A film service firm needs a heavy-lift octocopter with a three-axis camera gimbal for car commercials and features. It will build the aircraft for its own crews. One person flies while a second aims the camera, so the picture must stay clear of the aircraft at any heading. Crews work outdoors on grass and tarmac, in wind, dust and light rain. They swap cameras and repair damage on location.

The usual load is a 6K camera body, 141 x 98 x 146 mm, with 1/4-20 threads. With its prime lens it weighs 2.5 kg. Lens accessories follow the 15 mm rod standard (rods 60 mm apart, 85 mm below the lens axis) and module 0.8 lens gears. Heavier lenses and bodies must also fly.

This is a premium tool: picture quality and safe return come before cost. The firm has a general machine shop, printers, an electronics bench and an assembly room. It also has the usual suppliers of castings, mouldings, composites, sheet work, springs, finishing, motors and radio gear.

| Need | Target or limit |
|---|---|
| Aircraft built a year | 10 |
| Payload on the gimbal | 6.8 kg |
| Hover with usual camera and prime | 15 min |
| Take-off mass, full payload | under 25 kg, by the air rules |
| Span over turning propellers | 1.8 m at most |
| One motor fails, full payload | stays level, holds heading, lands |
| Camera aim | endless pan; straight down to 40° up; roll 35° each way |
| Level landing, full payload, grass or tarmac | 1 m/s without damage |
| Camera above ground when parked | 110 mm at least |
| Gimbal off or on | under a minute, no tools |

---

**Eight rotors inside 1.8 m**

I start with weight. My parts estimate is 18 kg ready to fly with the usual camera; wiring, screws and fittings could bring it to 19.4 kg. Camera, lens and lens motors are 2.9 kg of that, so the full 6.8 kg payload adds 3.9 kg. I size lift for 19.4 + 3.9 = 23.3 kg, or 229 N.

Eight rotors can sit flat on eight arms or in coaxial pairs on four. Pairs make a smaller aircraft, but each lower rotor works in the wash of the upper one and needs more power for the same lift. Flight time is already tight, so I choose the flat ring.

The motors stand on a 610 mm radius with 17 inch (432 mm) propellers. Neighbouring hubs are 462 mm apart, which leaves 30 mm between tips, and the span is 1,636 mm. Eighteen-inch propellers would also fit on a larger ring, with longer arms. I stay with 17 because the lift is enough. I expect 39 N per rotor at rated torque and 54 N at peak, to be confirmed on a thrust stand. The rotors lean 7° with their arms, so hover at full load takes 229 / (8 x 39 x cos 7°) = 74% of the rating.

A dead motor is the harder case, because roll, pitch and yaw must all stay balanced. The two neighbours and the two side rotors can run at full rating. The opposite rotor gives 0.83 of one, and the far pair 0.83 between them. That is 5.66 x 39 x cos 7° = 219 N.

The arms are 20 x 20 x 1 mm square tube in carbon fibre, rising 7° outward. A round tube would need a clamp under each motor, while a square one gives the motor a flat seat. Bonded sleeves stop the bolts from crushing the 1 mm walls. At peak thrust the outer root bolt sees 54 N x 422 mm = 22.8 N m. On a 458 mm³ section that is 50 MPa, and the bolt holes lie on the neutral axis.

The centre is two 1.5 mm plates in carbon fibre, 35 mm apart, joined by milled root blocks. The speed controllers lie between them, behind perforated strips. Each arm slides out between two strips with its root block still on it, so a broken arm is a field repair once the cover is off.

**Legs that leave the picture**

The gimbal's pan arm reaches 294 mm from the centre. At that height a lowered leg stands only 174 mm out. Fixed legs would have to stand beyond the sweep, and would still cross the shot. I make the legs swing up 66° from their 28° splay, and pan is free only after that. Before the legs come down, a flight controller parks the gimbal at pan 0 by radio. A gimbal that has lost power can't park, and a leg may then strike the pan arm, so a centring device that needs no power must be added.

A 20 mm crank and a link drive each leg. The leg tube (0.11 kg at 0.30 m) and foot (0.17 kg at 0.58 m) need about 1.3 N m when horizontal. Through the linkage the crank needs at most about 0.7 N m, against the servo's rated 4 N m. A tension spring helps. The crank turns 153° at 60°/s, so a leg takes 2.5 s.

When the leg is down, the crank rests on a stop 4° past centre, so landing loads bypass the servo's gears. They do not bypass the crank. At 1 m/s the aircraft brings 11.7 J. I estimate 12.7 mm of spring in legs and skids, so the peak is 2 x 11.7 J / 12.7 mm = 1.84 kN: 460 N on each skid end, or 0.92 kN a leg. If the rubber caps grip with a friction of 0.3, the lever about the pivot falls from 273 to 115 mm. The link, on a 20.7 mm lever, then carries 5.1 kN, and the crank's 15 mm journal sees roughly 240 MPa. On ice, with the same force on the ground, the link would carry 12.2 kN and the journal would see roughly 570 MPa, above the yield of 7075. The crank is therefore 42CrMo4 steel, hardened and tempered to a yield of at least 750 MPa. Leg socket, leg tubes and skids are 7075.

**Hanging and aiming the camera**

Geared gimbal motors would be smaller, but their backlash shows in a long lens. I use direct-drive frameless motors, which hold well only if the load is balanced. The two tilt motors give 0.74 N m together, and 6.8 kg standing 11 mm off the axis uses all of it. So the frame slides in clamps along the pan tube, the cross tube and the cage's posts. The camera plates move in 7 mm steps, and slots in them let the camera slide 6 mm each way. There is one tilt motor on each side because a single one would hold the camera cage from one end.

Pan and roll share a longer drive with a 36 mm stack and two bearings 50 mm apart. On roll, 6.8 kg stands 245 mm ahead of the flange, which is 16 N m before the frame's own weight. Pins in arc slots limit roll and tilt just beyond their working ranges of 40° each way, and 90° down to 45° up. Each gimbal tube that plugs into a drive or a tee has a cross bolt there as well as its clamp. The clamps that slide for balancing can't have one, and rely on two or four screws each. A ring bolted across the pan tube's free end keeps a slack tee from sliding off.

The gimbal has its own battery and radio link. No cable crosses the pan axis, so pan is endless and the gimbal comes off without unplugging anything. It hangs by a 36 mm spigot in a split ring with a cam lever. A separate sprung catch holds it if the lever opens. Four wire rope isolators, rated 60 N each, carry about 11 kg, or 107 N.

**Making ten a year**

Casting or moulding tools would not pay at this volume. Carbon plates come milled to size from the composites supplier, tubes are sawn and drilled in jigs, and clamps, housings and flat metal pieces are milled. Round pieces are turned. All 25 mm clamps share one bore, 25.05 mm. Electronics cases are printed in ASA. The cover is the exception: one sheet of ASA, vacuum-formed over a single tool, because it is large, thin and faceted.

Plates, arms and gimbal tubes are carbon fibre, which saves about 1.0 kg against aluminium. The legs and every piece with a thread stay metal, because the same shop can cut, tap and repair them. A broken carbon arm is replaced, not repaired.

Motors, propellers, batteries, flight and speed controllers, servos, isolators, bearings, lens motors and the cam lever are bought.

**Power, leads and build order**

Two 6S 20 Ah packs hold 2 x 20 x 22.2 = 888 Wh. They feed a board between the plates. Phase wires run twisted inside the arms, and the twist gives enough slack to draw the motor plugs out when a motor is changed. Either flight controller can fly the aircraft alone. On the gimbal, leads cross roll and tilt in open loops between ties.

The lower plate is built up first with electronics and isolators. The wired arms, vent strips and leg brackets follow, then the upper plate closes the centre. Legs, cover and pack trays come next. The gimbal is built and balanced separately and goes in from below. Packs and propellers are last.

**Check against the brief**

- Payload 6.8 kg: met for lift, missed for balance with long lenses. The slides can take about 0.8 kg of extra lens 100 mm ahead of the tilt axis. The rest must lie near the axis. A flat counterweight behind the camera must balance longer lenses, within the 6.8 kg. With the camera fully aft and looking straight down, only 19 mm are free there below the pan drive, so its size, fixing and swing must be worked out.
- Hover 15 min: not yet shown, as my estimate passes by only 7%. I reckon with 8 x 0.48 N m x 565 rad/s at 82% efficiency, about 2,650 W. Keeping 20% back, that gives 0.8 x 888 Wh / 2,650 W = 16.1 min. Aluminium and 16 Ah packs would give 12.9 min, and carbon with those packs 13.9 min. The larger packs add 0.9 kg, about what the carbon saves. The time in hover must still be checked.
- Mass under 25 kg: likely, at 23.3 kg on the heavier estimate; the first aircraft must be weighed with its full payload.
- Span 1.8 m: met, 1,636 mm.
- Motor failure: to be tested. 219 N is 4% short of 229 N at rated torque, so the motors run slightly above their rating until landing.
- Camera aim: met for movement, with endless pan only when the legs are up. The picture is clear with the camera level in hover, if the sensor behind the 25 mm lens is under 2 x 25 x tan 23° = 21 mm high. Seen from the lens, though, the ends of the raised skids stand about 23° above the horizon and the propeller tips about 34°, so upward shots show them. I know no cheap cure: can the firm accept that? Leaning into wind or speed also brings them lower in the picture, so the lean that each lens allows must be worked out.
- Landing at 1 m/s: to be tested by dropping on dry ground; missed on slippery ground, and wet grass can be that. There is no damper. The crank stands the 12.2 kN, but the leg tube would see 0.92 kN x sin 28° x 512 mm = 221 N m at its socket. On a 435 mm³ section that is about 510 MPa, its yield. A thicker tube springs less and raises the force, so the tube, the link's pin on the leg socket and the bracket's screws in the carbon plates must be worked out together.
- Ground clearance: met, at 211 mm with the camera level, and 172 mm under its cage. If the camera tips fully up with its motors off, its rear edge comes down to about 144 mm. With the camera slid fully aft it is 129 mm, and about 124 mm at the tilt stop with 15° of roll. Leg tubes 50 mm shorter would take 50 x cos 28° = 44 mm from that and leave only 80 mm. The motion sensor's slack lead hangs in a short loop, about 160 mm up, because a long one would catch in grass.
- Gimbal change: one lever and one knob; the time is to be tested.
- Ten a year: suits these processes; not costed.
- Wind, dust and light rain: not shown. The vent strips and lower plate are open, so the electronics between the plates need a protective coating and the gimbal bearings need seals, before spray and wind tests.
- Camera swaps on location: to be tried with a field tool kit, including the new balance.

Peak thrust pulls 8 x 54 x cos 7° / 229 = 1.9 times the hanging weight, or 51 N on each isolator. They are rated 60 N for that reason: 40 N ones would reach their rating at 1.5 times. Hard pulls with a full payload also need a flight test. Landing is harsher: 1.84 kN / 23.3 kg = 79 m/s² would add 11 x 79 / 4 = 217 N to each isolator if nothing gave, so their travel and shock rating must be worked out.

The model that follows has no counterweight, pan centring device, bearing seals or protective coating, and its legs are not yet worked out for slippery ground. I won't release it until all of these are settled.

design.py (build123d, millimetres) builds the pieces and their assembly, and ends with product, the parts list, where each made piece names the folder of its shop programs. Its other words: bodies: what moves as one, the first standing still; joins: how the copies of a body hold; joints: a tree, each at 0 in the pose drawn; stops: copies that meet at the end of a range; loops: pins that close a linkage; couples: gears, screws, belts and cables; springs: their two ends; cables: drawn only; order: each copy with the way it comes from, and how far; show: about six seconds of the product at work; yearly: how many are made in a year; spec: the ratings, loads, sizes and flows of such a product; drives: what moves each axis; tools: tool points with their payload; balances: it walks, flies, swims or balances. Part 1 of 5:

FILE: design.py
"""Heavy-lift cinema octocopter with retracting legs and a three-axis camera gimbal. x points aft, z up."""
import functools
import math
from collections import namedtuple

from build123d import *


# Fasteners: pitch, clearance hole, counterbore
PITCH = {2.5: 0.45, 3: 0.5, 4: 0.7, 5: 0.8, 6: 1, 6.35: 1.27, 8: 1.25}
CLEAR = {2.5: 2.9, 3: 3.4, 4: 4.5, 5: 5.5, 6: 6.4, 6.35: 6.6}
COUNTERBORE, WASHER_T = 6, 0.8
LEAD_IN = 0.4
BOND = 0.1  # play of a bonded seat
PLUG_GRIP = 0.04  # a plug's sprung contacts are drawn so much over their socket
TIE_W, TIE_T = 3, 0.8
SEAM = 0.6  # width and depth of the joint line in a bought case

# Arms; their x runs outward from the motor's seat
ROTORS, DIHEDRAL = 8, 7
SECTOR = 360 / ROTORS
MOTOR_R, MOTOR_Z = 610, 664
ARM, ARM_WALL, ARM_IN, ARM_OUT = 20, 1, 472, 28
ROOT_BOLTS = (-462, -422)
MOTOR_BOLTS = (-12.5, 12.5)  # outrunner base, M4 on a 25 mm circle
PHASE_HOLE_X, GROMMET_HOLE = -46, 12
BULLET_X, BULLET_D, BULLET_L, BULLET_PITCH = -60, 5.2, 18, 5.4  # the motor's three 3.5 mm bullet connectors, in the arm
TWIST_FROM, TWIST_R, TWIST_PITCH, TWIST_TURNS = -382, 6.5, 45, 6  # the loom's loose twist gives the slack to draw them out of the grommet
LIGHT_HOLE_X, LIGHT_HOLE = -180, 5
SLEEVE_HOLE, SLEEVE_BORE = 6, 4.2
LIGHT_FROM, LIGHT_TO, LIGHT_COUNT = -170, -22, 9
LIT_ARMS = (3, 4, 1, 6, 7)  # two green strips, two red ones and the status unit

# Motors and propellers
MOTOR_D, MOTOR_H, BASE_H, CAN_TOP, MOTOR_SHAFT = 57, 40, 11, 30, 6
MOTOR_BEARINGS = (4, 25)
MOTOR_STACK, MOTOR_STACK_Z, MOTOR_END_TURNS = 18, 12, 2
ADAPTER_D, ADAPTER_H, ADAPTER_BORE, TOMMY_HOLE, TOMMY_Z = 18, 10, 4, 2.5, 6.5
PROP_PILOT, PROP_BOLTS, PROP_HOLE = 4, (-6, 6), 3.2  # propeller hub, 4 mm pilot and M3 at 12 mm
PROP_R, PROP_HUB, PROP_HUB_H, DISC_D, DISC_T = 216, 28, 4, 20, 2
BLADE = [(8, 18, 3.2, 0), (16, 19, 3.2, 2), (30, 25, 3.2, 12), (50, 36, 3, 18), (75, 43, 2.8, 16), (110, 41, 2.4, 12),
         (150, 32, 2, 9), (190, 21, 1.5, 7), (208, 14, 1.2, 6), (PROP_R, 7, 1, 6)]  # radius, chord, thickness, angle
PROP_ANGLES = (62, 168, 178, 168, 130, 92, 42, 5)

# Centre
PLATE_T, PLATE_FLAT, PLATE_CORNER = 1.5, 198, 204
FLOOR_Z, HUB_GAP = 580, 35  # top of the lower plate, and the room between the plates
UNDER_Z, DECK_Z = FLOOR_Z - PLATE_T, FLOOR_Z + HUB_GAP + PLATE_T
WINDOW_IN, WINDOW_OUT, WINDOW_HALVES = 108, 178, (20, 46)
STRIP_R, STRIP_L, VENT_D, VENT_PITCH, VENT_Z = 195, 117, 24, 29, 20  # an arm slides out between two strips, with its root block and bolts
TAB_X, TAB_W = 36, 12
ROOT_R, ROOT_L, ROOT_W, ROOT_FLOOR, ROOT_SLOT = 172, 62, 34, 2, ARM + 0.2
ROOT_SCREWS, ROOT_LEAD_IN = [(x, y) for x in (-27, 27) for y in (-13.5, 13.5)], 0.8
LEG_BLOCK_R = 157
POWER_FLAT, POWER_T, POWER_LIFT = 60, 2, 10  # distribution board
OUTLET_R, OUTLET_HALF, AUX_R, INLET_Y, INLET_HALF, INLET_HOLE = 52, 6, 50, 5, 7, 5.2  # its wire pads and sockets
POWER_SCREWS = [(x, y) for x in (-18, 18) for y in (-18, 18)]
ESC_R, ESC = 95, (48, 26, 12)
PHASE_PLUG, PHASE_NOSE, PHASE_Z = (8, 20, 10), (6, 18, 6), 5  # MR60
METER_R, METER_ANGLE, METER = 118, 140, (40, 24, 18)  # power modules
DECK_HOLE, SERVO_HOLES = 30, [(0, -108), (0, 108)]  # ways for cables
FLIGHT_X, FLIGHT = 48, (52, 52, 16)
RECEIVER_X, NAVIGATOR_AT, MODULE = -97, (97, -45), (42, 22, 10)
SOCKET_X, SOCKET_Y, SOCKET_TURN = -144, 107, 45
PLUG, PLUG_H, HOOD_H, POLES = (30, 15), 24, 10, (-7, 7)  # QS10
BOOT_D, BOOT_L = 10, 8  # sleeves at both ends of the packs' leads
SOCKET_EARS, SOCKET_FOOT, SOCKET_H = (-21, 21), 3, 22
MAST_X, MAST_D, PUCK_Z, PUCK_D = 104, 5, 775, 62
MAST_FOOT_H, MAST_SEAT, MAST_COLUMN, MAST_FLANGE, MAST_FLANGE_H, MAST_SCREWS = 60, 14, 12, 24, 7, (0, -8.5)
PUCK_BOSS, MAST_FLAT_AT, MAST_FLAT_L, MAST_FLAT_X = 13, 6, 7, 1.9  # two flats and the foot's second screw fix the compass's heading
PILOT_X, PILOT_SCREWS = -186, (-8, 8)
RADIO_AT, RADIO = (168, -8), (60, 44, 12)
ANTENNA_X, ANTENNA_Y, ANTENNA_L, ANTENNA_LEAN, ANTENNA_FOOT, ANTENNA_STUD = 180, 40, 40, 45, 10, 11  # the receiver's two, under the lower plate
LINK_RADIO_X, BLUETOOTH = 62, (28, 14, 8)
STATUS_X, STATUS = -80, (52, 18, 7)

# Cover and packs
COVER_WALL, COVER_ROUND, RIM_Z, RIM_FLAT, RIM_CORNER, LEDGE_FLAT = 1.75, 3.2, 618, 216, 224, 185
POST_D, POST_H, SPACER_D, SPACER_H, COVER_HOLE = 8, 30, 10, 2, 6
LEDGE_Z = DECK_Z + POST_H + COVER_WALL
RIDGE_Z, RIDGE_HALF, RIDGE_FOOT, RIDGE_END, RIDGE_NOSE = 692, 26, 66, 176, 48
BROW, CROWN_FROM, CROWN_TO = (-130, 679), -70, 158
PACK, PACK_Y, PACK_PANEL, PACK_LEADS = (200, 62, 95), 100, (146, 68), [(-85, 12), (-85, -12)]
TRAY_SCREWS = [(x, y) for x in (-56, 56) for y in (-24, 24)]
TRAY_Z, PAD_T, CUSHION_T, STRAP_W, STRAP_T = LEDGE_Z + SPACER_H, 2, 4, 28, 1.2
PACK_Z = TRAY_Z + PLATE_T + CUSHION_T

# Tubes and their clamps
TUBE, TUBE_WALL, TUBE_SEAT = 25, 1, 25.05
SLEEVE_R, EAR_TIP, EAR_HALF, PINCH_AT, PINCH_SEAT, SLIT = 15, 22, 5, 17.5, 4.5, 1
SOCKET_DEPTH, LEAD_HOLE = 40, 9
CROSS_BOLT_AT, CROSS_BOLT_HOLE, BOLT_FLATS = 20, 3.2, 29  # a bolt through each tube's end holds it if its clamp comes slack
COLLAR_W, COLLAR_PAD, COLLAR_SCREWS = 12, 21, (-10, 10)

# Legs; places on the bracket are (y, z) from the pivot of the left leg
PIVOT_Y, PIVOT_Z, SPLAY, RETRACT = 148, 527, 28, 66
SKID_D, SKID_L, FOOT_D, FOOT_L = 18, 484, 26, 24
SKID_WALL, SKID_PIN_X = 1.5, 22
LEG_L = (PIVOT_Z - FOOT_D / 2) / math.cos(math.radians(SPLAY))
LEG_TOP, LEG_END, TEE_BOLT_Z = 30, 13, 28
FOOT_TEE_H, FOOT_TEE_L, FOOT_BARREL, FOOT_SLEEVE, FOOT_FLATS = 42, 64, 22, 29, 28
LEG_TUBE_L = LEG_L - LEG_TOP - LEG_END
CHEEK_IN, CHEEK_OUT, WEB_T, LUG_W = 17, 22.5, 4, 31
PIVOT_D, BUSH_D, BUSH_L, BUSH_FLANGE, BUSH_PRESS = 8, 10, 8, 1.4, 0.05
BUSH_BORE = PIVOT_D + 0.08  # it closes by 0.03 as the bush is pressed in
LEG_PINCH, LEG_NECK, LUG_WINDOW, SLIT_ROOT, SLIT_SAW = (51, 63), 44, 14, 11, 32
CRANK_AT, CRANK_R, CRANK_W, CRANK_T, CRANK_X = (-42, 30.5), 20, 18, 9, 32
PAST_CENTRE, STOP_ALONG, STOP_HEAD = 4, 16, 7  # the landing load presses the crank on its stop, and not on the servo's gears
JOURNAL, JOURNAL_PLAY, LINER_WALL, LINER_L, CRANK_SCREW_GRIP = 15, 0.06, 1, 6, 15
LINK_W, LINK_T, LINK_PIN, LINK_PIN_L, PIN_THREAD, LEG_BOSS, KEEPER = 17, LINER_L, 10, 6.3, 9, 16, (15, 5.3, 1.2)
JOURNAL_BUSH, LINK_BUSH = JOURNAL + 2 * LINER_WALL, LINK_PIN + 2 * LINER_WALL
LEG_PIN = (13.5, -34)  # on the leg: inboard of its axis, and along it
SERVO, SERVO_OFFSET, SERVO_SHAFT, SERVO_FLATS, SERVO_KEY, CRANK_PLAY = (40, 40, 20), 10, 8, 6, 6, 0.1
JOURNAL_L = CRANK_X - CRANK_T + CHEEK_OUT - 0.2
CRANK_SEAT = SERVO_KEY + CRANK_SCREW_GRIP - JOURNAL_L
SERVO_SCREWS = [(-17, CRANK_AT[1] + z) for z in (-6, 6)]
SPRING_AT, SPRING_COLLAR, SPRING_D, SPRING_X = (-18, 12), 165, 6, 25.8
SPRING_WIRE, SPRING_COILS, SPRING_FREE, SPRING_POST = 0.7, 130, 104, 4
LEG_TIES, LEG_UNIT = (118, 210), 306

# Isolator and quick release
ISOLATOR_R, ISOLATOR_Z, ISOLATOR_H, ISOLATOR_SCREWS = 128, 510, 38, (-7, 7)
STIRRUP_HALF, STIRRUP_BAR, STIRRUP_T, STIRRUP_FOOT = 39, 6, 8, 22
RED_H, SPIDER_T = 6, 3
SPIDER_Z = ISOLATOR_Z + ISOLATOR_H + RED_H
RELEASE_D, RELEASE_H, RELEASE_SCREW_R, RELEASE_SCREWS, RELEASE_JAW, RELEASE_BACK = 54, 28, 22.5, (100, 160, 200, 260), 29, 26
SPIGOT_D, SPIGOT_IN, SPIGOT_FLANGE, NOSE_D, NOSE_L, RELEASE_BORE = 36, 26, 42, 30, 5, 36.05
KEY_Z, KEYWAY_W, KEYWAY_H = 3, 3.2, 5.5  # a dowel in the spigot, opposite the ring's slit, takes the pan motor's torque and fixes its zero
LEVER_AT, LEVER_Z, LEVER_L, LEVER_W, LEVER_SWING, STUD_L = 22.5, 13, 52, 14, 90, 65
STUD_WASHER = (10, 5.3, 1)  # the lock nut behind it sets the grip: a quarter to a half turn past touching, with the lever shut, gives 1.2 kN
CAM_R, CAM_THROW, CAM_PAST, CAM_PIN, THRUST_T = 8, 0.8, 10, 8, 3  # the shut lever stands past centre
CATCH_THREAD, CATCH_PIN, CATCH_STROKE, CATCH_L, GROOVE_W, GROOVE_DEEP = 8, 5, 5, 10, 5.4, 3

# Gimbal drives; their z runs from the output face into the housing
PAN_Z, ROLL_X, AXIS_Z, TILT_X, TILT_Y, CROSS_X = 512, 172, 282, -73, 114, 140
ROLL_RANGE, TILT_RANGE = (-40, 40), (-90, 45)
DRIVE_D, TAIL_FROM, TAIL_TO, TAIL_PINCH, TAIL_SLIT = 53, 30, 74, (50, 67), 32
STATOR_D, STATOR_BORE, END_TURNS, ROTOR_D, ROTOR_SEAT = 42, 27.2, 3, 26.4, 19.5
COIL_ROOM, WIRE_HOLE, WIRE_SLOT, WIRE_SLOT_X = 40, 7, (14, 8, 3.5), 19
Bearing = namedtuple("Bearing", "bore outer width ring lip_hole shoulder")
SMALL_BEARING, MAIN_BEARING = Bearing(17, 26, 5, 19.9, 23, ROTOR_SEAT), Bearing(25, 37, 7, 28.8, 33.5, 27)  # bearings 6803 and 6805
Drive = namedtuple("Drive", "height tail stack stator_z collar front screw screws screw_r grip stop_r swing")
LONG = Drive(55, 33.5, 36, 12.5, 27, MAIN_BEARING, 4, 6, 8, 9, 22.5, ROLL_RANGE)  # pan and roll
SHORT = Drive(32, 16, 15, 10.5, 22.5, SMALL_BEARING, 3, 3, 5, 11, 18.5, TILT_RANGE)  # tilt
SHAFT_PRESS, RING_PLAY, PILOT_PLAY = 0.01, 0.02, 0.03  # the inner rings are pressed; the outer rings slip in and are bonded
LIP, RUN_GAP, PILOT_H, ACCESS_D, ROTOR_COLLAR, SHAFT_SCREW_L = 1.5, 1.5, 4, 24, 2.5, 20
STOP_PIN, STOP_PIN_L, STOP_SEAT, STOP_HOLE, STOP_SLOT, STOP_SLOT_DEEP, STOP_OVER = 3, 10, 6, 2.98, 4, 3, 2  # end stops, just outside each range
CAP_T, CAP_SPIGOT, CAP_SCREW_R, BOSS_D, BOSS_TOP, WAVE_GAP = 4, 2.5, 23.75, 38, 7.5, 0.5
BOARD_T, ENCODER_D, LID_SCREWS, LID_D, LID_TOP = 1.6, 37, (-15.5, 15.5), 41.6, 15
MAGNET_D, MAGNET_H, SHAFT_TAIL = 6, 2.5, 4.5

# Gimbal frame
PAN_TUBE_Z, POST_X, FORK_Y = PAN_Z - LONG.tail, ROLL_X + LONG.tail, TILT_Y + SHORT.tail
TUBE_START, PAN_TUBE_END = TAIL_TO - SOCKET_DEPTH, 294
TUBE_STOP_AT, TUBE_STOP_W = 12, 8  # the ring near the pan tube's free end
TEE_W, TEE_BLOCK, TEE_L, TEE_CROSS_PINCH, TEE_PINCH, TEE_SLIT = 44, 18, 60, (-13, 13), 51, 28
TEE_FLOOR = TEE_L - SOCKET_DEPTH
PAN_TUBE_L, POST_L = PAN_TUBE_END - TUBE_START, PAN_TUBE_Z - TEE_FLOOR - AXIS_Z - TUBE_START
CROSS_L, SIDE_L = 2 * FORK_Y + TEE_W, CROSS_X - TEE_FLOOR - TILT_X - TUBE_START
TUBE_EXIT = 26  # from the pan tube's free end to its cable hole
SIDE_EXIT = 70
PAN_EXIT = PAN_TUBE_L - TUBE_EXIT
ROLL_HUB_W, ROLL_HUB_H, ROLL_HUB_FACE, ROLL_HUB_PINCH = 56, 32, ROLL_X - RUN_GAP - CROSS_X, (-23.5, -16.5, 16.5, 23.5)
POST_COLLARS, CASE_Z, CASE, CASE_WALL, CASE_FLOOR, CASE_LIFT = (364, 396), 372, (96, 82, 27), 2, 3, 6
CONTROL, CONTROL_HOLES, CASE_POSTS, CASE_WAY, COMMAND = (84, 70), (35, 25), (43.5, 36.5), 60, (30, 18, 6)
POST_EXIT = sum(POST_COLLARS) / 2 - AXIS_Z - TUBE_START
CASE_LID, EAVE, LEAD_HOOD = 3, 2, (9, 33, 7)  # the lid's hood over the motor plugs: from, to and height
LOUVRES, LOUVRE_W, LOUVRE_LIP = (-28, -21, -14, -7, 0), 1.8, 0.6
SWITCH_Y, SWITCH_Z, SWITCH_BUSH, SWITCH_PANEL, SWITCH_TABS, SWITCH_DEEP = 12, 22.8, 6, 3, (-4.5, 0, 4.5), 18.1  # toggle switch with a 6 mm bush
LEAD_TIE_X, LEAD_TIE_FROM, LEAD_TIE_TO, LEAD_ROWS, LEAD_ROW = 36, 18, 25.5, 3, 2  # two ties grip the leads under the case
COMMAND_Y, TUNING_AT = -18, (-39.5, 17)
MOTOR_SOCKETS, MOTOR_SOCKET_Y = {"left": -22.5, "roll": -7.5, "pan": 7.5, "right": 22.5}, 26  # upright Micro-Fit sockets in a row
POWER_SOCKETS, POWER_SOCKET_Y = {"video": -22, "lens": -12, "camera": 2, "supply": 19}, -30  # sockets along the board's lower edge
SIGNAL_SOCKETS = {"receiver": (36, 0), "sensor": (-36, -13), "tuning": (28.5, 2.5), "switch": (21.5, 2.5),
                  **{f"encoder {k + 1}": (7.5 - 8.5 * k, -16) for k in range(4)}}
MOUNT_T, VIDEO, VIDEO_AT, VIDEO_SCREWS = 2, (36, 38, 68), (-42, 353), [(-52, 334), (-52, 374)]
GIMBAL_PACK, GIMBAL_PACK_X, DOCK_FROM, DOCK_TO, DOCK_W, DOCK_SHELF = (38, 112, 33), -88, -107, -30, 58, 5
DOCK_SCREWS, DOCK_SOCKET = [(-40, -21), (-40, 21)], (-52, DOCK_W / 2 + 5, 18)
LENS_BOX, LENS_BOX_X, LENS_BOX_TIES, LENS_BOX_PLUGS, SADDLE, BOX_PLUG_H = (64, 30, 32), 42, (-24, 24), (-14, 0, 14), 3, 18
SIDE_TIE_X, CROSS_TIE_Y, POST_TIE_Z, PAN_TIES, CAGE_TIE_Z = 66, 46, 412, (100, 150), 232
ROD_TIE_Y, LEAD_LANE_Y = 58, 36  # the leads run forward under the camera, to ties on the cage's lower front rod

# Camera cage; heights are from the floor
ROD, ROD_WALL, ROD_HALF, CAGE_Y, CAGE_BOTTOM, CAGE_TOP = 12, 1, 14, 97, 172, 389
BAR_L, BAR_W, BAR_H, BAR_GAP = 44, 12, 8, 0.5
CORNER_H, CORNER_T, CORNER_BORE, HUB_HALF, HUB_BARS = 16, 21, 12, 22, (-16, 16)
CROSS_ROD_L = 2 * (CAGE_Y - CORNER_T + CORNER_BORE)
CAMERA, CAMERA_FRONT, CAMERA_Z, LENS_Z, SHOE_T = (141, 98, 146), TILT_X - 20, 211, 307, 6
LOW_RODS_Z, HIGH_RODS_Z = CAMERA_Z - SHOE_T - BAR_H, CAMERA_Z + CAMERA[2] + SHOE_T + BAR_H
PLATE_BARS, CAMERA_SCREWS, TRIPOD = (-16, 16), (TILT_X + 33, TILT_X + 58), 6.35  # 1/4-20 UNC
# Both plates move aft by steps, and the camera slides either way in their slots: from 6 ahead to 20 aft, where it passes the pan drive by 4
TRIM_PITCH, TRIM_STEPS, TRIM_SLIDE = 7, 2, 6
TRIM_HOLES, PLATE_NOSE = [TILT_X - TRIM_PITCH * k for k in range(TRIM_STEPS + 1)], TILT_X - 52
IMU_X, IMU, IMU_SCREWS, IMU_LIFT = TILT_X + 89, (20, 30), (-11, 11), 4
LENS_ROD, LENS_ROD_Y, LENS_ROD_Z, LENS_ROD_L = 15, 30, LENS_Z - 85, 70  # 15 mm lightweight rods
BRACKET_X, BRACKET_T, BRACKET_SCREWS = TILT_X - 39, 12, (-5, 5)
LENS_MOUNT, LENS_L, LENS_D = CAMERA_FRONT - 7, 78, 74
FOCUS_X, IRIS_X, LENS_MOTOR_FOOT, LENS_PLUG_X = LENS_MOUNT - 58, LENS_MOUNT - 16, 196, 22
LENS_SOCKET_D, LENS_SOCKET_PITCH, LENS_SOCKET_DEEP, LENS_PLUG_NOSE = 8, 1, 9, 7  # M8 x 1 circular connector
GEAR_MODULE, GEAR_W, RING_TEETH, PINION_TEETH, MESH_ANGLE = 0.8, 6, 100, 34, 25.2

X, Y, Z = Vector(1, 0, 0), Vector(0, 1, 0), Vector(0, 0, 1)
UP = (Align.CENTER, Align.CENTER, Align.MIN)
DOWN = (Align.CENTER, Align.CENTER, Align.MAX)
CUT = Mode.SUBTRACT


def polar(r, angle):
    return r * math.cos(math.radians(angle)), r * math.sin(math.radians(angle))


def facing(origin, z, x=None):
    return Location(Plane(origin=origin, z_dir=z, x_dir=x))


def spot(place, *point):
    return (place * Pos(*point)).position


def way(place, *direction):
    return spot(place, *direction) - place.position


def tangent(r, point, side):
    """Where a line from the point touches the circle of radius r about the origin."""
    return polar(r, math.degrees(math.atan2(point[1], point[0]) + side * math.acos(r / math.hypot(*point))))


def leg_pin(splay):
    """The link's pin on the leg, seen on the bracket, with the leg at that angle from vertical."""
    return Vector(*LEG_PIN).rotate(Axis.Z, -splay)


def crank_angle(splay):
    """The crank's angle on the bracket that holds the leg there, on the way up."""
    span = leg_pin(splay) - Vector(*CRANK_AT)
    return math.degrees(math.atan2(span.Y, span.X) - math.acos((span.length ** 2 + CRANK_R ** 2 - LINK_L ** 2) / (2 * span.length * CRANK_R)))


# Features that many pieces share

def rod(at, along, d, length, mode=Mode.ADD):
    with Locations(facing(at, along)):
        Cylinder(d / 2, length, align=UP, mode=mode)


def drill(at, along, d, depth):
    rod(at, along, d, depth, CUT)


def seat(at, along, d, depth, through=False):
    """A fitted bore with a lead-in at its mouth, or at both."""
    drill(at, along, d, depth)
    for place in [facing(at, along)] + [facing(Vector(at) + along * depth, -along)] * through:
        with Locations(place):
            Cone(d / 2 + LEAD_IN, d / 2, LEAD_IN, align=UP, mode=CUT)


def tap(at, along, d, depth):
    """A blind thread, drilled three pitches deeper."""
    drill(at, along, d, depth)
    drill(at, along, round(d - PITCH[d], 2), depth + 3 * PITCH[d])


def outline(points, radius=0):
    """A flat face through the points, with rounded corners."""
    face = Face(Wire.make_polygon([tuple(point) for point in points]))
    face = face.fillet_2d(radius, face.vertices()) if radius else face
    return face if face.normal_at().Z > 0 else -face


def spin(points):
    """Revolves (radius, z) points about z."""
    revolve(Plane.XZ * outline(points), Axis.Z)


def block(size, at=(0, 0, 0), radius=0, mode=Mode.ADD):
    """A box that stands on the point, with rounded upright corners."""
    x, y = size[0] / 2, size[1] / 2
    extrude(Pos(*at) * outline([(-x, -y), (x, -y), (x, y), (-x, y)], radius), size[2], dir=Z, mode=mode)


def sleeve_section(*sides):
    """A clamp's section: a ring that runs out into an ear toward +x, -x or both."""
    touch = tangent(SLEEVE_R, (EAR_TIP, EAR_HALF), 1)
    with BuildSketch() as section:
        Circle(SLEEVE_R)
        for side in sides:
            add(outline([(side * x, y) for x, y in [(touch[0], -touch[1]), (EAR_TIP, -EAR_HALF), (EAR_TIP, EAR_HALF), touch]]))
    return section.sketch


def socket_section():
    """A sleeve with two ears, and flats for the cross bolt's head and nut."""
    with BuildSketch() as section:
        add(sleeve_section(-1, 1))
        Rectangle(2 * EAR_TIP, BOLT_FLATS, mode=Mode.INTERSECT)
    return section.sketch


def cross_hole(at, along):
    drill(Vector(at) - along * SLEEVE_R, along, CROSS_BOLT_HOLE, 2 * SLEEVE_R)


def pinch(at, out):
    """The hole of a pinch screw, from its place in the slit: counterbore, clearance, and thread beyond the slit."""
    at = Vector(at)
    drill(at + out * PINCH_SEAT, out, COUNTERBORE, SLEEVE_R)
    drill(at, out, CLEAR[3], PINCH_SEAT)
    drill(at, -out, 3, SLEEVE_R)


def shaft_screws(drive):
    return [polar(drive.screw_r, 360 * k / drive.screws) for k in range(drive.screws)]


def shaft_seat(at, out, drive):
    """A pilot and the screw holes for a drive's shaft, in the face that looks along out."""
    face = facing(at, out, Z if abs(out.Z) < 0.5 else X)
    seat(at, -out, drive.front.bore + PILOT_PLAY, PILOT_H)
    for x, y in shaft_screws(drive):
        drill(spot(face, x, y, 0), -out, CLEAR[drive.screw], PILOT_H + drive.grip)


def stop_seat(at, out):
    """A reamed blind hole for an end stop's pin."""
    drill(at, -out, STOP_HOLE, STOP_SEAT)
    drill(at, -out, STOP_PIN - 0.2, STOP_SEAT + 1)


def tube(d, wall, length):
    with BuildPart() as p:
        Cylinder(d / 2, length, align=UP)
        Cylinder(d / 2 - wall, length, align=UP, mode=CUT)
    return p.part


def cable_tie(d):
    with BuildPart() as p:
        add(Pos(0, 0, -TIE_W / 2) * tube(d + 2 * TIE_T, TIE_T, TIE_W))
        block((4, 4, 4), (d / 2 + 2.2, 0, -2))
    return p.part


def seam(place, size, radius):
    """The line where a case and its cover meet, round a section of that size."""
    with BuildSketch() as groove:
        Rectangle(size[0] + 2 * SEAM, size[1] + 2 * SEAM)
        RectangleRounded(size[0] - 2 * SEAM, size[1] - 2 * SEAM, radius, mode=CUT)
    extrude(place * groove.sketch, SEAM / 2, both=True, mode=CUT)


def case_screws(face, points, d=4):
    """The sunk heads of a bought unit's own screws."""
    with BuildSketch() as heads:
        with Locations(*points):
            Circle(d / 2 + 0.3)
            Circle(d / 2, mode=CUT)
            RegularPolygon(d / 4, 6, major_radius=False)
    extrude(face * heads.sketch, 1, both=True, mode=CUT)


def corners(x, y):
    return [(a, b) for a in (-x, x) for b in (-y, y)]


def octagon(flat, corner=None):
    with BuildSketch() as shape:
        RegularPolygon(flat, ROTORS, major_radius=False, rotation=SECTOR / 2)
        if corner:
            RegularPolygon(corner, ROTORS, major_radius=False, mode=Mode.INTERSECT)
    return shape.sketch


def gear(teeth):
    """Involute teeth with backlash, one of them on +x."""
    pitch = GEAR_MODULE * teeth / 2
    base, involute = pitch * math.cos(math.radians(20)), lambda a: math.tan(a) - a
    half = lambda r: math.degrees((math.pi * GEAR_MODULE / 4 - 0.04) / pitch + involute(math.radians(20)) - involute(math.acos(min(base / r, 1))))
    radii = [pitch + GEAR_MODULE * f for f in (-1.25, -0.4, 0.3, 1)]
    flank = [(r, -half(r)) for r in radii] + [(r, half(r)) for r in reversed(radii)]
    return outline([polar(r, a + 360 * k / teeth) for k in range(teeth) for r, a in flank])


# Frames of the sub-assemblies

ARM_SEAT = Pos(MOTOR_R, 0, MOTOR_Z) * Rot(0, -DIHEDRAL, 0)
BEARINGS = [Rot(0, 0, SECTOR * (k + 0.5)) for k in range(ROTORS)]
ARMS = [turn * ARM_SEAT for turn in BEARINGS]
SPINNERS = [arm * Rot(0, 0, angle) for arm, angle in zip(ARMS, PROP_ANGLES)]
ROOTS = [turn * Pos(ROOT_R, 0, FLOOR_Z) for turn in BEARINGS] + [Rot(0, 0, a) * Pos(LEG_BLOCK_R, 0, FLOOR_Z) for a in (-90, 90)]
ROOT_HOLES = [spot(ARM_SEAT, x, 0, -ARM / 2) - Vector(ROOT_R, 0, FLOOR_Z) for x in ROOT_BOLTS]
STRIPS = [Rot(0, 0, SECTOR * k) * facing((STRIP_R - PLATE_T, 0, FLOOR_Z), X, Y) for k in range(ROTORS)]
TRAYS = [Pos(0, side * PACK_Y, TRAY_Z) for side in (-1, 1)]
POSTS = [(x, side * PACK_Y + y) for side in (-1, 1) for x, y in TRAY_SCREWS]
SOCKETS = [Pos(SOCKET_X, side * SOCKET_Y, FLOOR_Z + POST_H) * Rot(0, 0, side * SOCKET_TURN) for side in (-1, 1)]
SOCKET_POSTS = [tuple(spot(at, x, 0, 0))[:2] for at in SOCKETS for x in SOCKET_EARS]
METERS = [Rot(0, 0, side * METER_ANGLE) * Pos(METER_R, 0, FLOOR_Z) for side in (-1, 1)]
ISOLATORS = [Rot(0, 0, 45 + 90 * k) * Pos(ISOLATOR_R, 0, ISOLATOR_Z) for k in range(4)]
BRACKETS = [Rot(0, 0, a) * Pos(0, -PIVOT_Y, PIVOT_Z) for a in (0, 180)]
LEGS = [bracket * Rot(-SPLAY, 0, 0) for bracket in BRACKETS]
LINK_FOOT = leg_pin(SPLAY)
CRANK_DOWN = math.degrees(math.atan2(LINK_FOOT.Y - CRANK_AT[1], LINK_FOOT.X - CRANK_AT[0])) + PAST_CENTRE
CRANK_TIP = Vector(*CRANK_AT) + Vector(*polar(CRANK_R, CRANK_DOWN))
CRANK_STOP = Vector(*CRANK_AT) + Vector(STOP_ALONG, (CRANK_W + STOP_HEAD) / 2).rotate(Axis.Z, CRANK_DOWN)
LINK_L = (LINK_FOOT - CRANK_TIP).length
CRANK_SWING = CRANK_DOWN - crank_angle(SPLAY + RETRACT)
SPRING_ENDS = Vector(SPRING_X, *SPRING_AT), spot(Rot(-SPLAY, 0, 0), SPRING_X, COLLAR_SCREWS[0], -SPRING_COLLAR)
SPRING_L = (SPRING_ENDS[1] - SPRING_ENDS[0]).length - SPRING_POST
PAN, ROLL = facing((0, 0, PAN_Z), -Z, X), facing((ROLL_X, 0, AXIS_Z), X, Z)
TILTS = [facing((TILT_X, side * TILT_Y, AXIS_Z), Y * side, X) for side in (-1, 1)]
DRIVES, SIZES = [PAN, ROLL, *TILTS], [LONG, LONG, SHORT, SHORT]
CAPS = [at * Pos(0, 0, drive.height) for at, drive in zip(DRIVES, SIZES)]
TAILS = [at * Pos(0, 0, drive.tail) for at, drive in zip(DRIVES, SIZES)]
ROLL_STOP = (ROLL_HUB_FACE, -LONG.stop_r, 0)
TILT_STOP = spot(Rot(0, sum(TILT_RANGE) / 2, 0), 0, TILT_Y - RUN_GAP - CAGE_Y, SHORT.stop_r)
TEES = [facing((POST_X, 0, PAN_TUBE_Z), Y, -Z)] + [facing((CROSS_X, side * FORK_Y, AXIS_Z), Z, -X) for side in (-1, 1)]
MOUNT = facing((POST_X + COLLAR_PAD, 0, CASE_Z), X, Y)
CAGE_SIDES = [Pos(TILT_X, 0, 0) * Rot(0, 0, a) * Pos(0, CAGE_Y, 0) for a in (180, 0)]
MESH_R = GEAR_MODULE * (RING_TEETH + PINION_TEETH) / 2
PINION_Y, PINION_DROP = polar(MESH_R, MESH_ANGLE)
LENS_DRIVES = [Pos(x, 0, 0) * Rot(0, 0, a) for x, a in ((FOCUS_X, 0), (IRIS_X, 180))]


# Arms and rotors

def make_arm():
    with BuildPart() as p:
        with BuildSketch(Plane.YZ.offset(-ARM_IN)):
            with Locations((0, -ARM / 2)):
                Rectangle(ARM, ARM)
                Rectangle(ARM - 2 * ARM_WALL, ARM - 2 * ARM_WALL, mode=CUT)
        extrude(amount=ARM_IN + ARM_OUT)
        for x in ROOT_BOLTS:
            drill((x, ARM / 2, -ARM / 2), -Y, SLEEVE_HOLE, ARM)
        for x in MOTOR_BOLTS:
            drill((x, 0, 0), -Z, SLEEVE_HOLE, ARM)
        drill((PHASE_HOLE_X, 0, 0), -Z, GROMMET_HOLE, ARM_WALL)
        drill((LIGHT_HOLE_X, 0, -ARM), Z, LIGHT_HOLE, ARM_WALL)
    return p.part


def make_crush_sleeve():
    with BuildPart() as p:
        Cylinder((SLEEVE_HOLE - BOND) / 2, ARM, align=UP)
        chamfer(p.edges().filter_by(GeomType.CIRCLE), 0.3)
        drill((0, 0, 0), Z, SLEEVE_BORE, ARM)
    return p.part


def make_root_block():
    with BuildPart() as p:
        block((ROOT_L, ROOT_W, HUB_GAP))
        block((ROOT_L, ROOT_SLOT, HUB_GAP), (0, 0, ROOT_FLOOR), mode=CUT)
        chamfer(p.edges().filter_by(Axis.X).group_by(Axis.Z)[-1].sort_by(Axis.Y)[1:3], ROOT_LEAD_IN)
        with BuildSketch(Plane.XZ):
            with Locations((0, HUB_GAP / 2 + 0.5)):
                RectangleRounded(28, 26, 6)
        extrude(amount=ROOT_W / 2, both=True, mode=CUT)
        for hole in ROOT_HOLES:
            drill(hole, Y, CLEAR[4], ROOT_W / 2)
            drill(hole, -Y, 4, ROOT_W / 2)
        for x, y in ROOT_SCREWS:
            tap((x, y, 0), Z, 3, 7.5)
            tap((x, y, HUB_GAP), -Z, 3, 7.5)
    return p.part


def make_arm_plug():
    with BuildPart() as p:
        block((ARM, ARM, 3), radius=1.5)
        chamfer(p.faces().sort_by(Axis.Z)[-1].edges(), 0.8)
        block((ARM - 2 * ARM_WALL + 0.4, ARM - 2 * ARM_WALL + 0.4, 10), (0, 0, -10), 2)
        block((14, 14, 10), (0, 0, -10), 1, CUT)
    return p.part


def grommet(wall, hole=GROMMET_HOLE):
    r = hole / 2
    with BuildPart() as p:
        spin([(r - 1.4, -wall - 1), (r + 1, -wall - 1), (r + 1, -wall), (r, -wall), (r, 0), (r + 1.5, 0), (r + 1, 1.2), (r - 1.4, 1.2)])
    return p.part


def make_bullet_connector():
    # Pin and socket in their heat-shrink sleeves, drawn mated as one piece
    r, joint = BULLET_D / 2, 0.4 * BULLET_L
    with BuildPart() as p:
        spin([(0, 0), (r - 0.6, 0), (r, 2), (r, joint - 0.4), (r - 0.4, joint), (r, joint + 0.4), (r, BULLET_L - 2), (r - 0.6, BULLET_L), (0, BULLET_L)])
    return p.part


def make_light_strip():
    with BuildPart() as p:
        block((LIGHT_TO - LIGHT_FROM, 8, 0.8))
        with GridLocations((LIGHT_TO - LIGHT_FROM) / LIGHT_COUNT, 0, LIGHT_COUNT, 1):
            Box(5, 5, 2.2, align=UP)
    return p.part


def make_motor_base():
    r = MOTOR_D / 2
    with BuildPart() as p:
        spin([(6, 0), (20, 0), (r, 3), (r, BASE_H), (r - 1.5, BASE_H), (r - 1.5, 4.5), (17, 4.5), (16, 7), (9.5, 7), (9.5, CAN_TOP),
              (7.5, CAN_TOP), (7.5, MOTOR_BEARINGS[1]), (6, MOTOR_BEARINGS[1]), (6, MOTOR_BEARINGS[0] + 5), (7.5, MOTOR_BEARINGS[0] + 5), (7.5, 1), (6, 1)])
        with PolarLocations(r - 3, 8):
            Box(9, 11, 5.2, align=UP, mode=CUT)
        with PolarLocations(MOTOR_BOLTS[1], 4):
            Cylinder(2, 6.5, align=UP, mode=CUT)
    return p.part


def make_motor_stator():
    with BuildPart() as p:
        with BuildSketch(Plane.XY.offset(MOTOR_STACK_Z)):
            Circle(24.7)
            Circle(23.2, mode=CUT)
            with PolarLocations(24, 12, 15):
                Rectangle(4, 2, mode=CUT)
            with PolarLocations(18, 12):
                Rectangle(12, 3.5)
            Circle(13)
            Circle(9.5, mode=CUT)
        extrude(amount=MOTOR_STACK)
        with Locations((0, 0, MOTOR_STACK_Z - MOTOR_END_TURNS)), PolarLocations(18.2, 12):
            Box(8.6, 6.6, MOTOR_STACK + 2 * MOTOR_END_TURNS, align=UP)
    return p.part


def make_motor_bearing():
    return tube(15, 4.5, 5)


def make_motor_can():
    with BuildPart() as p:
        spin([(27, BASE_H + 0.6), (MOTOR_D / 2, BASE_H + 0.6), (MOTOR_D / 2, CAN_TOP), (27, CAN_TOP)])
        with BuildSketch(Plane.XY.offset(MOTOR_STACK_Z)):
            Circle(27)
            Circle(25.1, mode=CUT)
            with PolarLocations(26, 14):
                Rectangle(4, 2.5, mode=CUT)
        extrude(amount=MOTOR_STACK)
    return p.part


def make_motor_bell():
    r, s = MOTOR_D / 2, MOTOR_SHAFT / 2
    with BuildPart() as p:
        spin([(0, 1.4), (5, 1.4), (5, 3.8), (s, 3.8), (s, CAN_TOP + 0.2), (4.4, CAN_TOP + 0.2), (4.4, 32), (10, 32), (11, 36.5), (25.5, 31.5), (27, CAN_TOP),
              (r, CAN_TOP), (r, CAN_TOP + 2), (13, MOTOR_H), (s, MOTOR_H), (s, MOTOR_H + 3), (0, MOTOR_H + 3)])
        for k in range(6):
            extrude(Rot(0, 0, 60 * k) * Pos(0, 0, CAN_TOP) * outline([(15, -3), (24, -6.5), (24, 6.5), (15, 3)], 2), MOTOR_H, dir=Z, mode=CUT)
        for y in PROP_BOLTS:
            drill((0, y, MOTOR_H), -Z, 3, 6)
    return p.part


def make_prop_adapter():
    r, s = ADAPTER_D / 2, PROP_PILOT / 2 - 0.02
    with BuildPart() as p:
        spin([(0, 0), (r - LEAD_IN, 0), (r, LEAD_IN), (r, ADAPTER_H - LEAD_IN), (r - LEAD_IN, ADAPTER_H), (s, ADAPTER_H),
              (s, ADAPTER_H + 3), (s - LEAD_IN, ADAPTER_H + 3 + LEAD_IN), (0, ADAPTER_H + 3 + LEAD_IN)])
        drill((0, 0, 0), Z, MOTOR_SHAFT + 0.05, ADAPTER_BORE)
        drill((-r, 0, TOMMY_Z), X, TOMMY_HOLE, ADAPTER_D)
        for y in PROP_BOLTS:
            drill((0, y, 0), Z, PROP_HOLE, ADAPTER_H)
    return p.part


def make_prop_disc():
    with BuildPart() as p:
        Cylinder(DISC_D / 2, DISC_T, align=UP)
        for y in PROP_BOLTS:
            drill((0, y, 0), Z, CLEAR[3], DISC_T)
    return p.part


def aerofoil(r, chord, thick, angle, hand):
    """A cambered section across x; it leads toward +y on a blade that turns counter-clockwise."""
    camber, nose = min(angle, 8) / 200 * chord, chord * (0.5 if r < 20 else 0.4)

    def point(f, side):
        height = 4 * camber * f * (1 - f) + side * thick * (1.3 * math.sqrt(f) * (1 - f) + 0.1 * f)
        back, drop = polar(f * chord, angle)
        return Vector(r, hand * (nose - back), PROP_HUB_H / 2 + min(angle, 8) / 8 - drop + height)

    stations = (1, 0.75, 0.5, 0.28, 0.1, 0.02)
    skin = [point(f, 1) for f in stations] + [point(0, 0)] + [point(f, -1) for f in reversed(stations)]
    return Face(Wire([Edge.make_spline(skin, parameters=list(range(len(skin)))), Edge.make_line(skin[-1], skin[0])]))


def propeller(hand):
    with BuildPart() as blade:
        loft([aerofoil(*row, hand) for row in BLADE])
    with BuildPart() as p:
        Cylinder(PROP_HUB / 2, PROP_HUB_H, align=UP)
        with PolarLocations(0, 2):
            add(blade.part)
        drill((0, 0, 0), Z, PROP_PILOT, PROP_HUB_H)
        for y in PROP_BOLTS:
            drill((0, y, 0), Z, PROP_HOLE, PROP_HUB_H)
    return p.part


def make_propeller_ccw():
    return propeller(1)


def make_propeller_cw():
    return propeller(-1)


# Centre

def centre_plate(windows, holes):
    """What both plates share: the outline, the root screws, the slots of the vent strips, and windows toward the given angles."""
    near, far = WINDOW_HALVES
    with BuildSketch() as shape:
        add(octagon(PLATE_FLAT, PLATE_CORNER))
        with Locations(*[tuple(spot(root, x, y, 0))[:2] for root in ROOTS for x, y in ROOT_SCREWS], *holes):
            Circle(CLEAR[3] / 2, mode=CUT)
        with PolarLocations(STRIP_R - PLATE_T / 2, ROTORS), Locations((0, -TAB_X), (0, TAB_X)):
            Rectangle(PLATE_T + 0.25, TAB_W + 0.4, mode=CUT)
        for angle, start, end in windows:
            width = lambda r: near + (far - near) * (r - WINDOW_IN) / (WINDOW_OUT - WINDOW_IN)
            add(Rot(0, 0, angle) * outline([(start, -width(start)), (end, -width(end)), (end, width(end)), (start, width(start))], 7), mode=CUT)
    return shape.sketch


def make_lower_plate():
    windows = [(a, WINDOW_IN - 20, WINDOW_OUT) for a in (45, 315)] + [(0, WINDOW_IN - 20, 132), (180, WINDOW_IN - 20, 166)]
    stirrups = [tuple(spot(at, 0, y, 0))[:2] for at in ISOLATORS for y in (-STIRRUP_HALF, STIRRUP_HALF)]
    with BuildPart() as p:
        extrude(centre_plate(windows, POWER_SCREWS + SOCKET_POSTS + stirrups + [(PILOT_X, y) for y in PILOT_SCREWS]), PLATE_T)
        drill((0, 0, 0), Z, DECK_HOLE, PLATE_T)
        for x, y in SERVO_HOLES:
            drill((x, y, 0), Z, GROMMET_HOLE, PLATE_T)
        for side in (-1, 1):
            drill((side * ANTENNA_X, ANTENNA_Y, 0), Z, CLEAR[6], PLATE_T)
    return p.part


def make_upper_plate():
    windows = ([(0, WINDOW_IN + 12, WINDOW_OUT), (180, WINDOW_IN + 8, WINDOW_OUT)] + [(a, WINDOW_IN, WINDOW_OUT) for a in (45, 315)]
               + [(a, WINDOW_IN, 158) for a in (135, 225)])
    with BuildPart() as p:
        extrude(centre_plate(windows, POSTS + [(MAST_X + x, 0) for x in MAST_SCREWS]), PLATE_T)
        drill((0, 0, 0), Z, DECK_HOLE, PLATE_T)
        for side in (-1, 1):
            block((70, 50, PLATE_T), (0, side * 94, 0), 8, CUT)
        with BuildSketch():
            with Locations(*[Pos(0, 0, -at.position.Z) * at for at in SOCKETS]):
                RectangleRounded(PLUG[0] + 2, PLUG[1] + 2, 3)
        extrude(amount=PLATE_T, mode=CUT)
    return p.part


def make_vent_strip():
    with BuildPart() as p:
        with BuildSketch() as shape:
            with Locations((0, HUB_GAP / 2)):
                Rectangle(STRIP_L, HUB_GAP)
                with GridLocations(2 * TAB_X, 0, 2, 1):
                    Rectangle(TAB_W, HUB_GAP + 2 * PLATE_T)
            rows = shape.vertices().group_by(Axis.Y)
            chamfer(rows[0] + rows[-1], 0.8)
            with Locations((0, VENT_Z)), GridLocations(VENT_PITCH, 0, 4, 1):
                Circle(VENT_D / 2, mode=CUT)
        extrude(amount=PLATE_T)
    return p.part


def make_power_board():
    with BuildPart() as p:
        extrude(octagon(POWER_FLAT).rotate(Axis.Z, SECTOR / 2), POWER_T)
        for x, y in POWER_SCREWS:
            drill((x, y, 0), Z, 3.2, POWER_T)
        with BuildSketch():
            with GridLocations(2 * INLET_HALF, 0, 2, 1):
                SlotCenterToCenter(2 * INLET_Y, INLET_HOLE, rotation=90)
        extrude(amount=POWER_T, mode=CUT)
        with PolarLocations(OUTLET_R, ROTORS, SECTOR / 2), GridLocations(0, 2 * OUTLET_HALF, 1, 2):
            Hole(3.75 / 2)
    return p.part


def make_board_standoff():
    with BuildPart() as p:
        with BuildSketch():
            RegularPolygon(2.75, 6, major_radius=False)
            Circle(1.5, mode=CUT)
        extrude(amount=POWER_LIFT)
    return p.part


def make_speed_controller():
    length, width, height = ESC
    with BuildPart() as p:
        block(ESC, radius=2)
        with Locations((0, 0, height)), GridLocations(0, 4, 1, 6):
            Box(length - 12, 2, 3, align=DOWN, mode=CUT)
        with Locations(facing((length / 2, 0, PHASE_Z), X, Z)):
            Box(*PHASE_NOSE, align=DOWN, mode=CUT)
    return p.part


def make_phase_plug():
    high, wide, deep = PHASE_NOSE
    with BuildPart() as p:
        block(PHASE_PLUG, radius=2)
        Box(high + PLUG_GRIP, wide + PLUG_GRIP, deep, align=DOWN)
    return p.part


def module(size):
    """A cased electronic unit."""
    with BuildPart() as p:
        block(size, radius=3)
        chamfer(p.faces().sort_by(Axis.Z)[-1].edges(), 1)
    return p.part


def make_receiver_antenna():
    """Its origin is on the plate's underside, and its rod leans toward +x."""
    lean, drop = polar(1, 90 - ANTENNA_LEAN)
    with BuildPart() as p:
        rod((0, 0, 0), Z, 6, ANTENNA_STUD)
        with BuildSketch():
            RegularPolygon(5, 6, major_radius=False)
        extrude(amount=-4)
        rod((0, 0, 0), -Z, 8, ANTENNA_FOOT)
        with Locations((0, 0, -ANTENNA_FOOT)):
            Sphere(4.4)
        rod((0, 0, -ANTENNA_FOOT), Vector(lean, 0, -drop), 6, ANTENNA_L)
    return p.part


def make_telemetry_radio():
    with BuildPart() as p:
        add(module(RADIO))
        rod((8 - RADIO[0] / 2, 8 - RADIO[1] / 2, RADIO[2]), Z, 8, 30)  # its stub antenna
    return p.part


def make_pack_socket():
    with BuildPart() as p:
        block((*PLUG, 2 * SOCKET_H), (0, 0, -SOCKET_H), 2)
        block((2 * SOCKET_EARS[1] + 8, PLUG[1], SOCKET_FOOT), radius=5)
        block((PLUG[0] - 3, PLUG[1] - 3, 13), (0, 0, SOCKET_H - 13), 1, CUT)
        for x in SOCKET_EARS:
            drill((x, 0, 0), Z, CLEAR[3], SOCKET_FOOT)
    return p.part


def make_pack_plug():
    with BuildPart() as p:
        block((*PLUG, PLUG_H), radius=2)
        block((PLUG[0] - 3, PLUG[1] - 3, HOOD_H), (0, 0, PLUG_H), 4)
        chamfer(p.faces().sort_by(Axis.Z)[-1].edges(), 1)
        block((PLUG[0] - 3 + PLUG_GRIP, PLUG[1] - 3 + PLUG_GRIP, 12), (0, 0, -12), 1)
        with Locations(*[(x, 0, PLUG_H + HOOD_H) for x in POLES]):
            Cone(BOOT_D / 2 - 0.2, BOOT_D / 2 - 1, BOOT_L, align=UP)
        with Locations((0, 0, PLUG_H / 2)), GridLocations(0, PLUG[1], 1, 2):
            Box(16, 1.6, 14, mode=CUT)
    return p.part


def facet(a, b, c):
    """The plane through three corners of the cover, looking up."""
    normal = (Vector(b) - Vector(a)).cross(Vector(c) - Vector(a))
    return Plane(origin=a, z_dir=normal if normal.Z > 0 else -normal)


def faceted(planes, inset, below):
    """The convex body under the planes, set in from them, with rounded edges."""
    with BuildPart() as p:
        with Locations((0, 0, below)):
            Box(600, 600, 150, align=UP)
        for plane in planes:
            split(bisect_by=plane.offset(-COVER_ROUND), keep=Keep.BOTTOM)
        offset(amount=COVER_ROUND - inset, kind=Kind.ARC)
    return p.part

@functools.cache
def cover_form(inset, bottom):
    """The cover's solid shape: an eight-sided skirt with a facet over each arm, and a ridge between the packs."""
    corner = LEDGE_FLAT / math.cos(math.radians(SECTOR / 2))
    skirt = [Plane.XY.offset(LEDGE_Z)]
    for k in range(ROTORS):
        for angle, low, high in ((SECTOR * k, RIM_FLAT, LEDGE_FLAT), (SECTOR * (k + 0.5), RIM_CORNER, corner - 1)):
            turn = Rot(0, 0, angle)
            skirt.append(facet(spot(turn, low, -10, RIM_Z), spot(turn, low, 10, RIM_Z), spot(turn, high, 0, LEDGE_Z)))
    brow = (BROW[0], 0, BROW[1])
    ridge = [Plane.XY.offset(RIDGE_Z),
             facet((-RIDGE_END, -10, LEDGE_Z), (-RIDGE_END, 10, LEDGE_Z), brow),
             facet(brow, (CROWN_FROM, -10, RIDGE_Z), (CROWN_FROM, 10, RIDGE_Z)),
             facet((RIDGE_END, -10, LEDGE_Z), (RIDGE_END, 10, LEDGE_Z), (CROWN_TO, 0, RIDGE_Z))]
    for side in (-1, 1):
        shoulder = (CROWN_FROM, side * RIDGE_HALF, RIDGE_Z)
        ridge += [facet((-RIDGE_END, side * RIDGE_NOSE, LEDGE_Z), (BROW[0], side * 8, BROW[1]), shoulder),
                  facet((0, side * RIDGE_FOOT, LEDGE_Z), (10, side * RIDGE_FOOT, LEDGE_Z), shoulder)]
    with BuildPart() as p:
        add(faceted(skirt, inset, RIM_Z - 10))
        add(faceted(ridge, inset, LEDGE_Z - 5) & Pos(0, 0, LEDGE_Z - 3) * Box(600, 600, 100, align=UP))
        split(bisect_by=Plane.XY.offset(bottom), keep=Keep.TOP)
    return p.part


def make_cover():
    with BuildPart() as p:
        add(cover_form(0, RIM_Z))
        add(cover_form(COVER_WALL, RIM_Z - 1), mode=CUT)
        for x, y in POSTS:
            drill((x, y, RIM_Z), Z, COVER_HOLE, RIDGE_Z - RIM_Z)
        drill((MAST_X, 0, RIM_Z), Z, GROMMET_HOLE, RIDGE_Z - RIM_Z)
        with BuildSketch():
            with Locations(*SOCKETS):
                RectangleRounded(PLUG[0] + 4, PLUG[1] + 4, 3.5)
        extrude(amount=RIDGE_Z, mode=CUT)
    return p.part


def make_tray_spacer():
    """Its spigot passes the cover and stands on the standoff, so that the tray's screw clamps metal only."""
    bore, spigot = CLEAR[3] / 2, COVER_HOLE / 2 - 0.25
    with BuildPart() as p:
        spin([(bore, -COVER_WALL), (spigot, -COVER_WALL), (spigot, 0), (SPACER_D / 2, 0), (SPACER_D / 2, SPACER_H), (bore, SPACER_H)])
    return p.part


def make_pack_tray():
    with BuildPart() as p:
        block((PACK[0] - 20, PACK[1], PLATE_T), radius=6)
        for x, length in ((-33, 30), (0, 24), (33, 30)):
            block((length, 36, PLATE_T), (x, 0, 0), 6, CUT)
        for x, y in TRAY_SCREWS:
            drill((x, y, 0), Z, CLEAR[3], PLATE_T)
    return p.part


def make_pack_pad():
    with BuildPart() as p:
        block((PACK[0] - 20, PACK[1], CUSHION_T), radius=6)
        for x, y in TRAY_SCREWS:
            block((9, 22, CUSHION_T), (x, math.copysign(PACK[1] / 2, y), 0), 4, CUT)
    return p.part


def make_flight_pack():
    length, width, height = PACK
    with BuildPart() as p:
        block((length - 3, width, height), (1.5, 0, 0), 3)
        fillet(p.faces().sort_by(Axis.Z)[-1].edges(), 2)
        with BuildSketch(Plane.XZ.offset(width / 2), Plane.XZ.offset(-width / 2)):
            with Locations((12, height / 2)):
                RectangleRounded(*PACK_PANEL, 8)
        extrude(amount=0.8, both=True, mode=CUT)
        for x, y in PACK_LEADS:
            rod((x, y, height), Z, BOOT_D, BOOT_L / 2)
    return p.part


def make_pack_gauge():
    """The pack's front panel, with its button and charge lights."""
    with BuildPart() as p:
        block((PACK[1] - 4, PACK[2] - 2, 3), radius=3)
        chamfer(p.faces().sort_by(Axis.Z)[-1].edges(), 1.5)
        with BuildSketch(Plane.XY.offset(3)):
            with Locations((0, 18)):
                Circle(6)
                Circle(4.5, mode=CUT)
            with Locations((0, -12)), GridLocations(0, 7, 1, 4):
                Circle(1.5)
        extrude(amount=-1, mode=CUT)
    return p.part


def make_pack_strap():
    high = PLATE_T + CUSHION_T + PACK[2]
    with BuildPart() as p:
        with BuildSketch(Plane.YZ):
            with Locations((0, high / 2)):
                RectangleRounded(PACK[1] + 2 * STRAP_T, high + 2 * STRAP_T, STRAP_T)
                Rectangle(PACK[1], high, mode=CUT)
        extrude(amount=STRAP_W / 2, both=True)
    return p.part


def make_mast_foot():
    r, flange = MAST_COLUMN / 2, MAST_FLANGE / 2
    with BuildPart() as p:
        spin([(0, 0), (flange, 0), (flange, MAST_FLANGE_H), (r, MAST_FLANGE_H), (r, MAST_FOOT_H - LEAD_IN), (r - LEAD_IN, MAST_FOOT_H), (0, MAST_FOOT_H)])
        drill((0, 0, MAST_FOOT_H), -Z, MAST_D + BOND, MAST_SEAT)
        drill((0, 0, MAST_FOOT_H - MAST_SEAT + MAST_FLAT_AT), X, 3, r)
        tap((0, 0, 0), Z, 3, 9)
        drill((MAST_SCREWS[1], 0, 0), Z, 3, MAST_FLANGE_H)
    return p.part


MAST_Z = DECK_Z + MAST_FOOT_H - MAST_SEAT
MAST_L = PUCK_Z - MAST_Z


def make_mast():
    with BuildPart() as p:
        Cylinder(MAST_D / 2, MAST_L, align=UP)
        with Locations(*[(MAST_FLAT_X + MAST_D / 2, 0, z) for z in (MAST_FLAT_AT, MAST_L - MAST_FLAT_AT)]):
            Box(MAST_D, MAST_D, MAST_FLAT_L, mode=CUT)
    return p.part


def make_satellite_antenna():
    r = PUCK_D / 2
    with BuildPart() as p:
        with BuildSketch(Plane.XZ):
            with BuildLine():
                Polyline((0, 11), (0, 0), (MAST_D / 2 + 0.05, 0), (MAST_D / 2 + 0.05, -10), (PUCK_BOSS / 2, -10), (PUCK_BOSS / 2, -1),
                          (r - 2, -1), (r, 1), (r, 3))
                Spline((r, 3), (r - 9, 8.5), (0, 11), tangents=((-0.4, 1), (-1, 0)))
            make_face()
        revolve(axis=Axis.Z)
        drill((0, 0, -MAST_FLAT_AT), X, 3, PUCK_BOSS / 2)
    return p.part


def make_pilot_camera():
    with BuildPart() as p:
        block((14, 26, 6), (0, 0, -6), 2)
        block((26, 28, 26), (-4, 0, -31), 3)
        rod((-17, 0, -20), -X, 15, 16)
        drill((-33, 0, -20), X, 11, 1.5)
        for y in PILOT_SCREWS:
            drill((0, y, 0), -Z, 3, 6)
    return p.part


def make_status_tie():
    high = ARM + STATUS[2]
    with BuildPart() as p:
        with BuildSketch(Plane.YZ):
            with Locations((0, -high / 2)):
                RectangleRounded(ARM + 2, high + 2, 1)
                Rectangle(ARM, high, mode=CUT)
            with Locations((-6, 3)):
                Rectangle(6, 5)
        extrude(amount=1.8, both=True)
    return p.part


# Legs

def make_leg_bracket():
    top = UNDER_Z - PIVOT_Z
    front, back = (-54, 14), (28, 30)
    with BuildPart() as p:
        with BuildSketch(Plane.YZ):
            Circle(11)
            add(outline([(back[0], top), (front[0], top), front, tangent(11, front, 1), (0, 0), tangent(11, back, -1), back]))
        extrude(amount=CHEEK_OUT, both=True)
        block((2 * CHEEK_IN, 140, 80), (0, 0, top - WEB_T - 80), mode=CUT)
        seat((CHEEK_OUT, 0, 0), -X, PIVOT_D, 2 * CHEEK_OUT, True)
        seat((CHEEK_OUT, *CRANK_AT), -X, JOURNAL_BUSH, 2 * CHEEK_OUT, True)
        drill((0, CRANK_STOP.X, CRANK_STOP.Y), -X, 4, CHEEK_OUT)
        for y, z in [SPRING_AT] + SERVO_SCREWS:
            drill((0, y, z), X, 3, CHEEK_OUT)
        for r, x in ROOT_SCREWS:
            drill((x, PIVOT_Y - LEG_BLOCK_R - r, top), -Z, CLEAR[3], WEB_T)
    return p.part


def make_leg_socket():
    mouth, neck, heel, toe = -LEG_TOP - SOCKET_DEPTH, -LEG_NECK, (EAR_TIP, -26), (-SLEEVE_R, -22)
    with BuildPart() as p:
        with BuildSketch(Plane.YZ):
            Circle(10)
            add(outline([(-SLEEVE_R, neck), (EAR_TIP, neck), heel, tangent(10, heel, 1), (0, 0), tangent(10, toe, -1), toe]))
        extrude(amount=LUG_W / 2, both=True)
        extrude(Pos(0, 0, mouth) * Rot(0, 0, 90) * sleeve_section(1), neck - mouth, dir=Z)
        rod((-LUG_W / 2, *LEG_PIN), -X, LEG_BOSS, CRANK_X - LUG_W / 2)
        seat((0, 0, mouth), Z, TUBE_SEAT, SOCKET_DEPTH)
        seat((LUG_W / 2, 0, 0), -X, BUSH_D, LUG_W, True)
        drill((LUG_W / 2, 1, -17), -X, LUG_WINDOW, LUG_W)
        rod((-CRANK_X, *LEG_PIN), -X, LINK_PIN - JOURNAL_PLAY, LINK_PIN_L)
        tap((-CRANK_X - LINK_PIN_L, *LEG_PIN), X, 5, PIN_THREAD + 1.5)
        with BuildSketch(Plane.YZ):
            SlotCenterPoint((SLIT_ROOT + SLIT_SAW / 2, mouth), (SLIT_ROOT + SLIT_SAW / 2, neck - 4), SLIT_SAW)
        extrude(amount=SLIT / 2, both=True, mode=CUT)
        for z in LEG_PINCH:
            pinch((0, PINCH_AT, -z), X)
    return p.part


def make_pivot_bush():
    bore, r, flange = BUSH_BORE / 2, (BUSH_D + BUSH_PRESS) / 2, 7.5
    with BuildPart() as p:
        spin([(bore, BUSH_FLANGE - LEAD_IN), (bore + LEAD_IN, BUSH_FLANGE), (flange - 0.6, BUSH_FLANGE), (flange, BUSH_FLANGE - 0.6), (flange, 0), (r, 0),
              (r, 0.8 - BUSH_L), (r - 0.3, -BUSH_L), (bore + 0.3, -BUSH_L), (bore, 0.3 - BUSH_L)])
    return p.part


def lined_bush(d):
    """ISO 3547, as it is when pressed in."""
    bore, r = d / 2, d / 2 + LINER_WALL + BUSH_PRESS / 2
    with BuildPart() as p:
        spin([(bore, -0.3), (bore + 0.3, 0), (r, 0), (r, 0.8 - LINER_L), (r - 0.3, -LINER_L), (bore + 0.3, -LINER_L), (bore, 0.3 - LINER_L)])
    return p.part
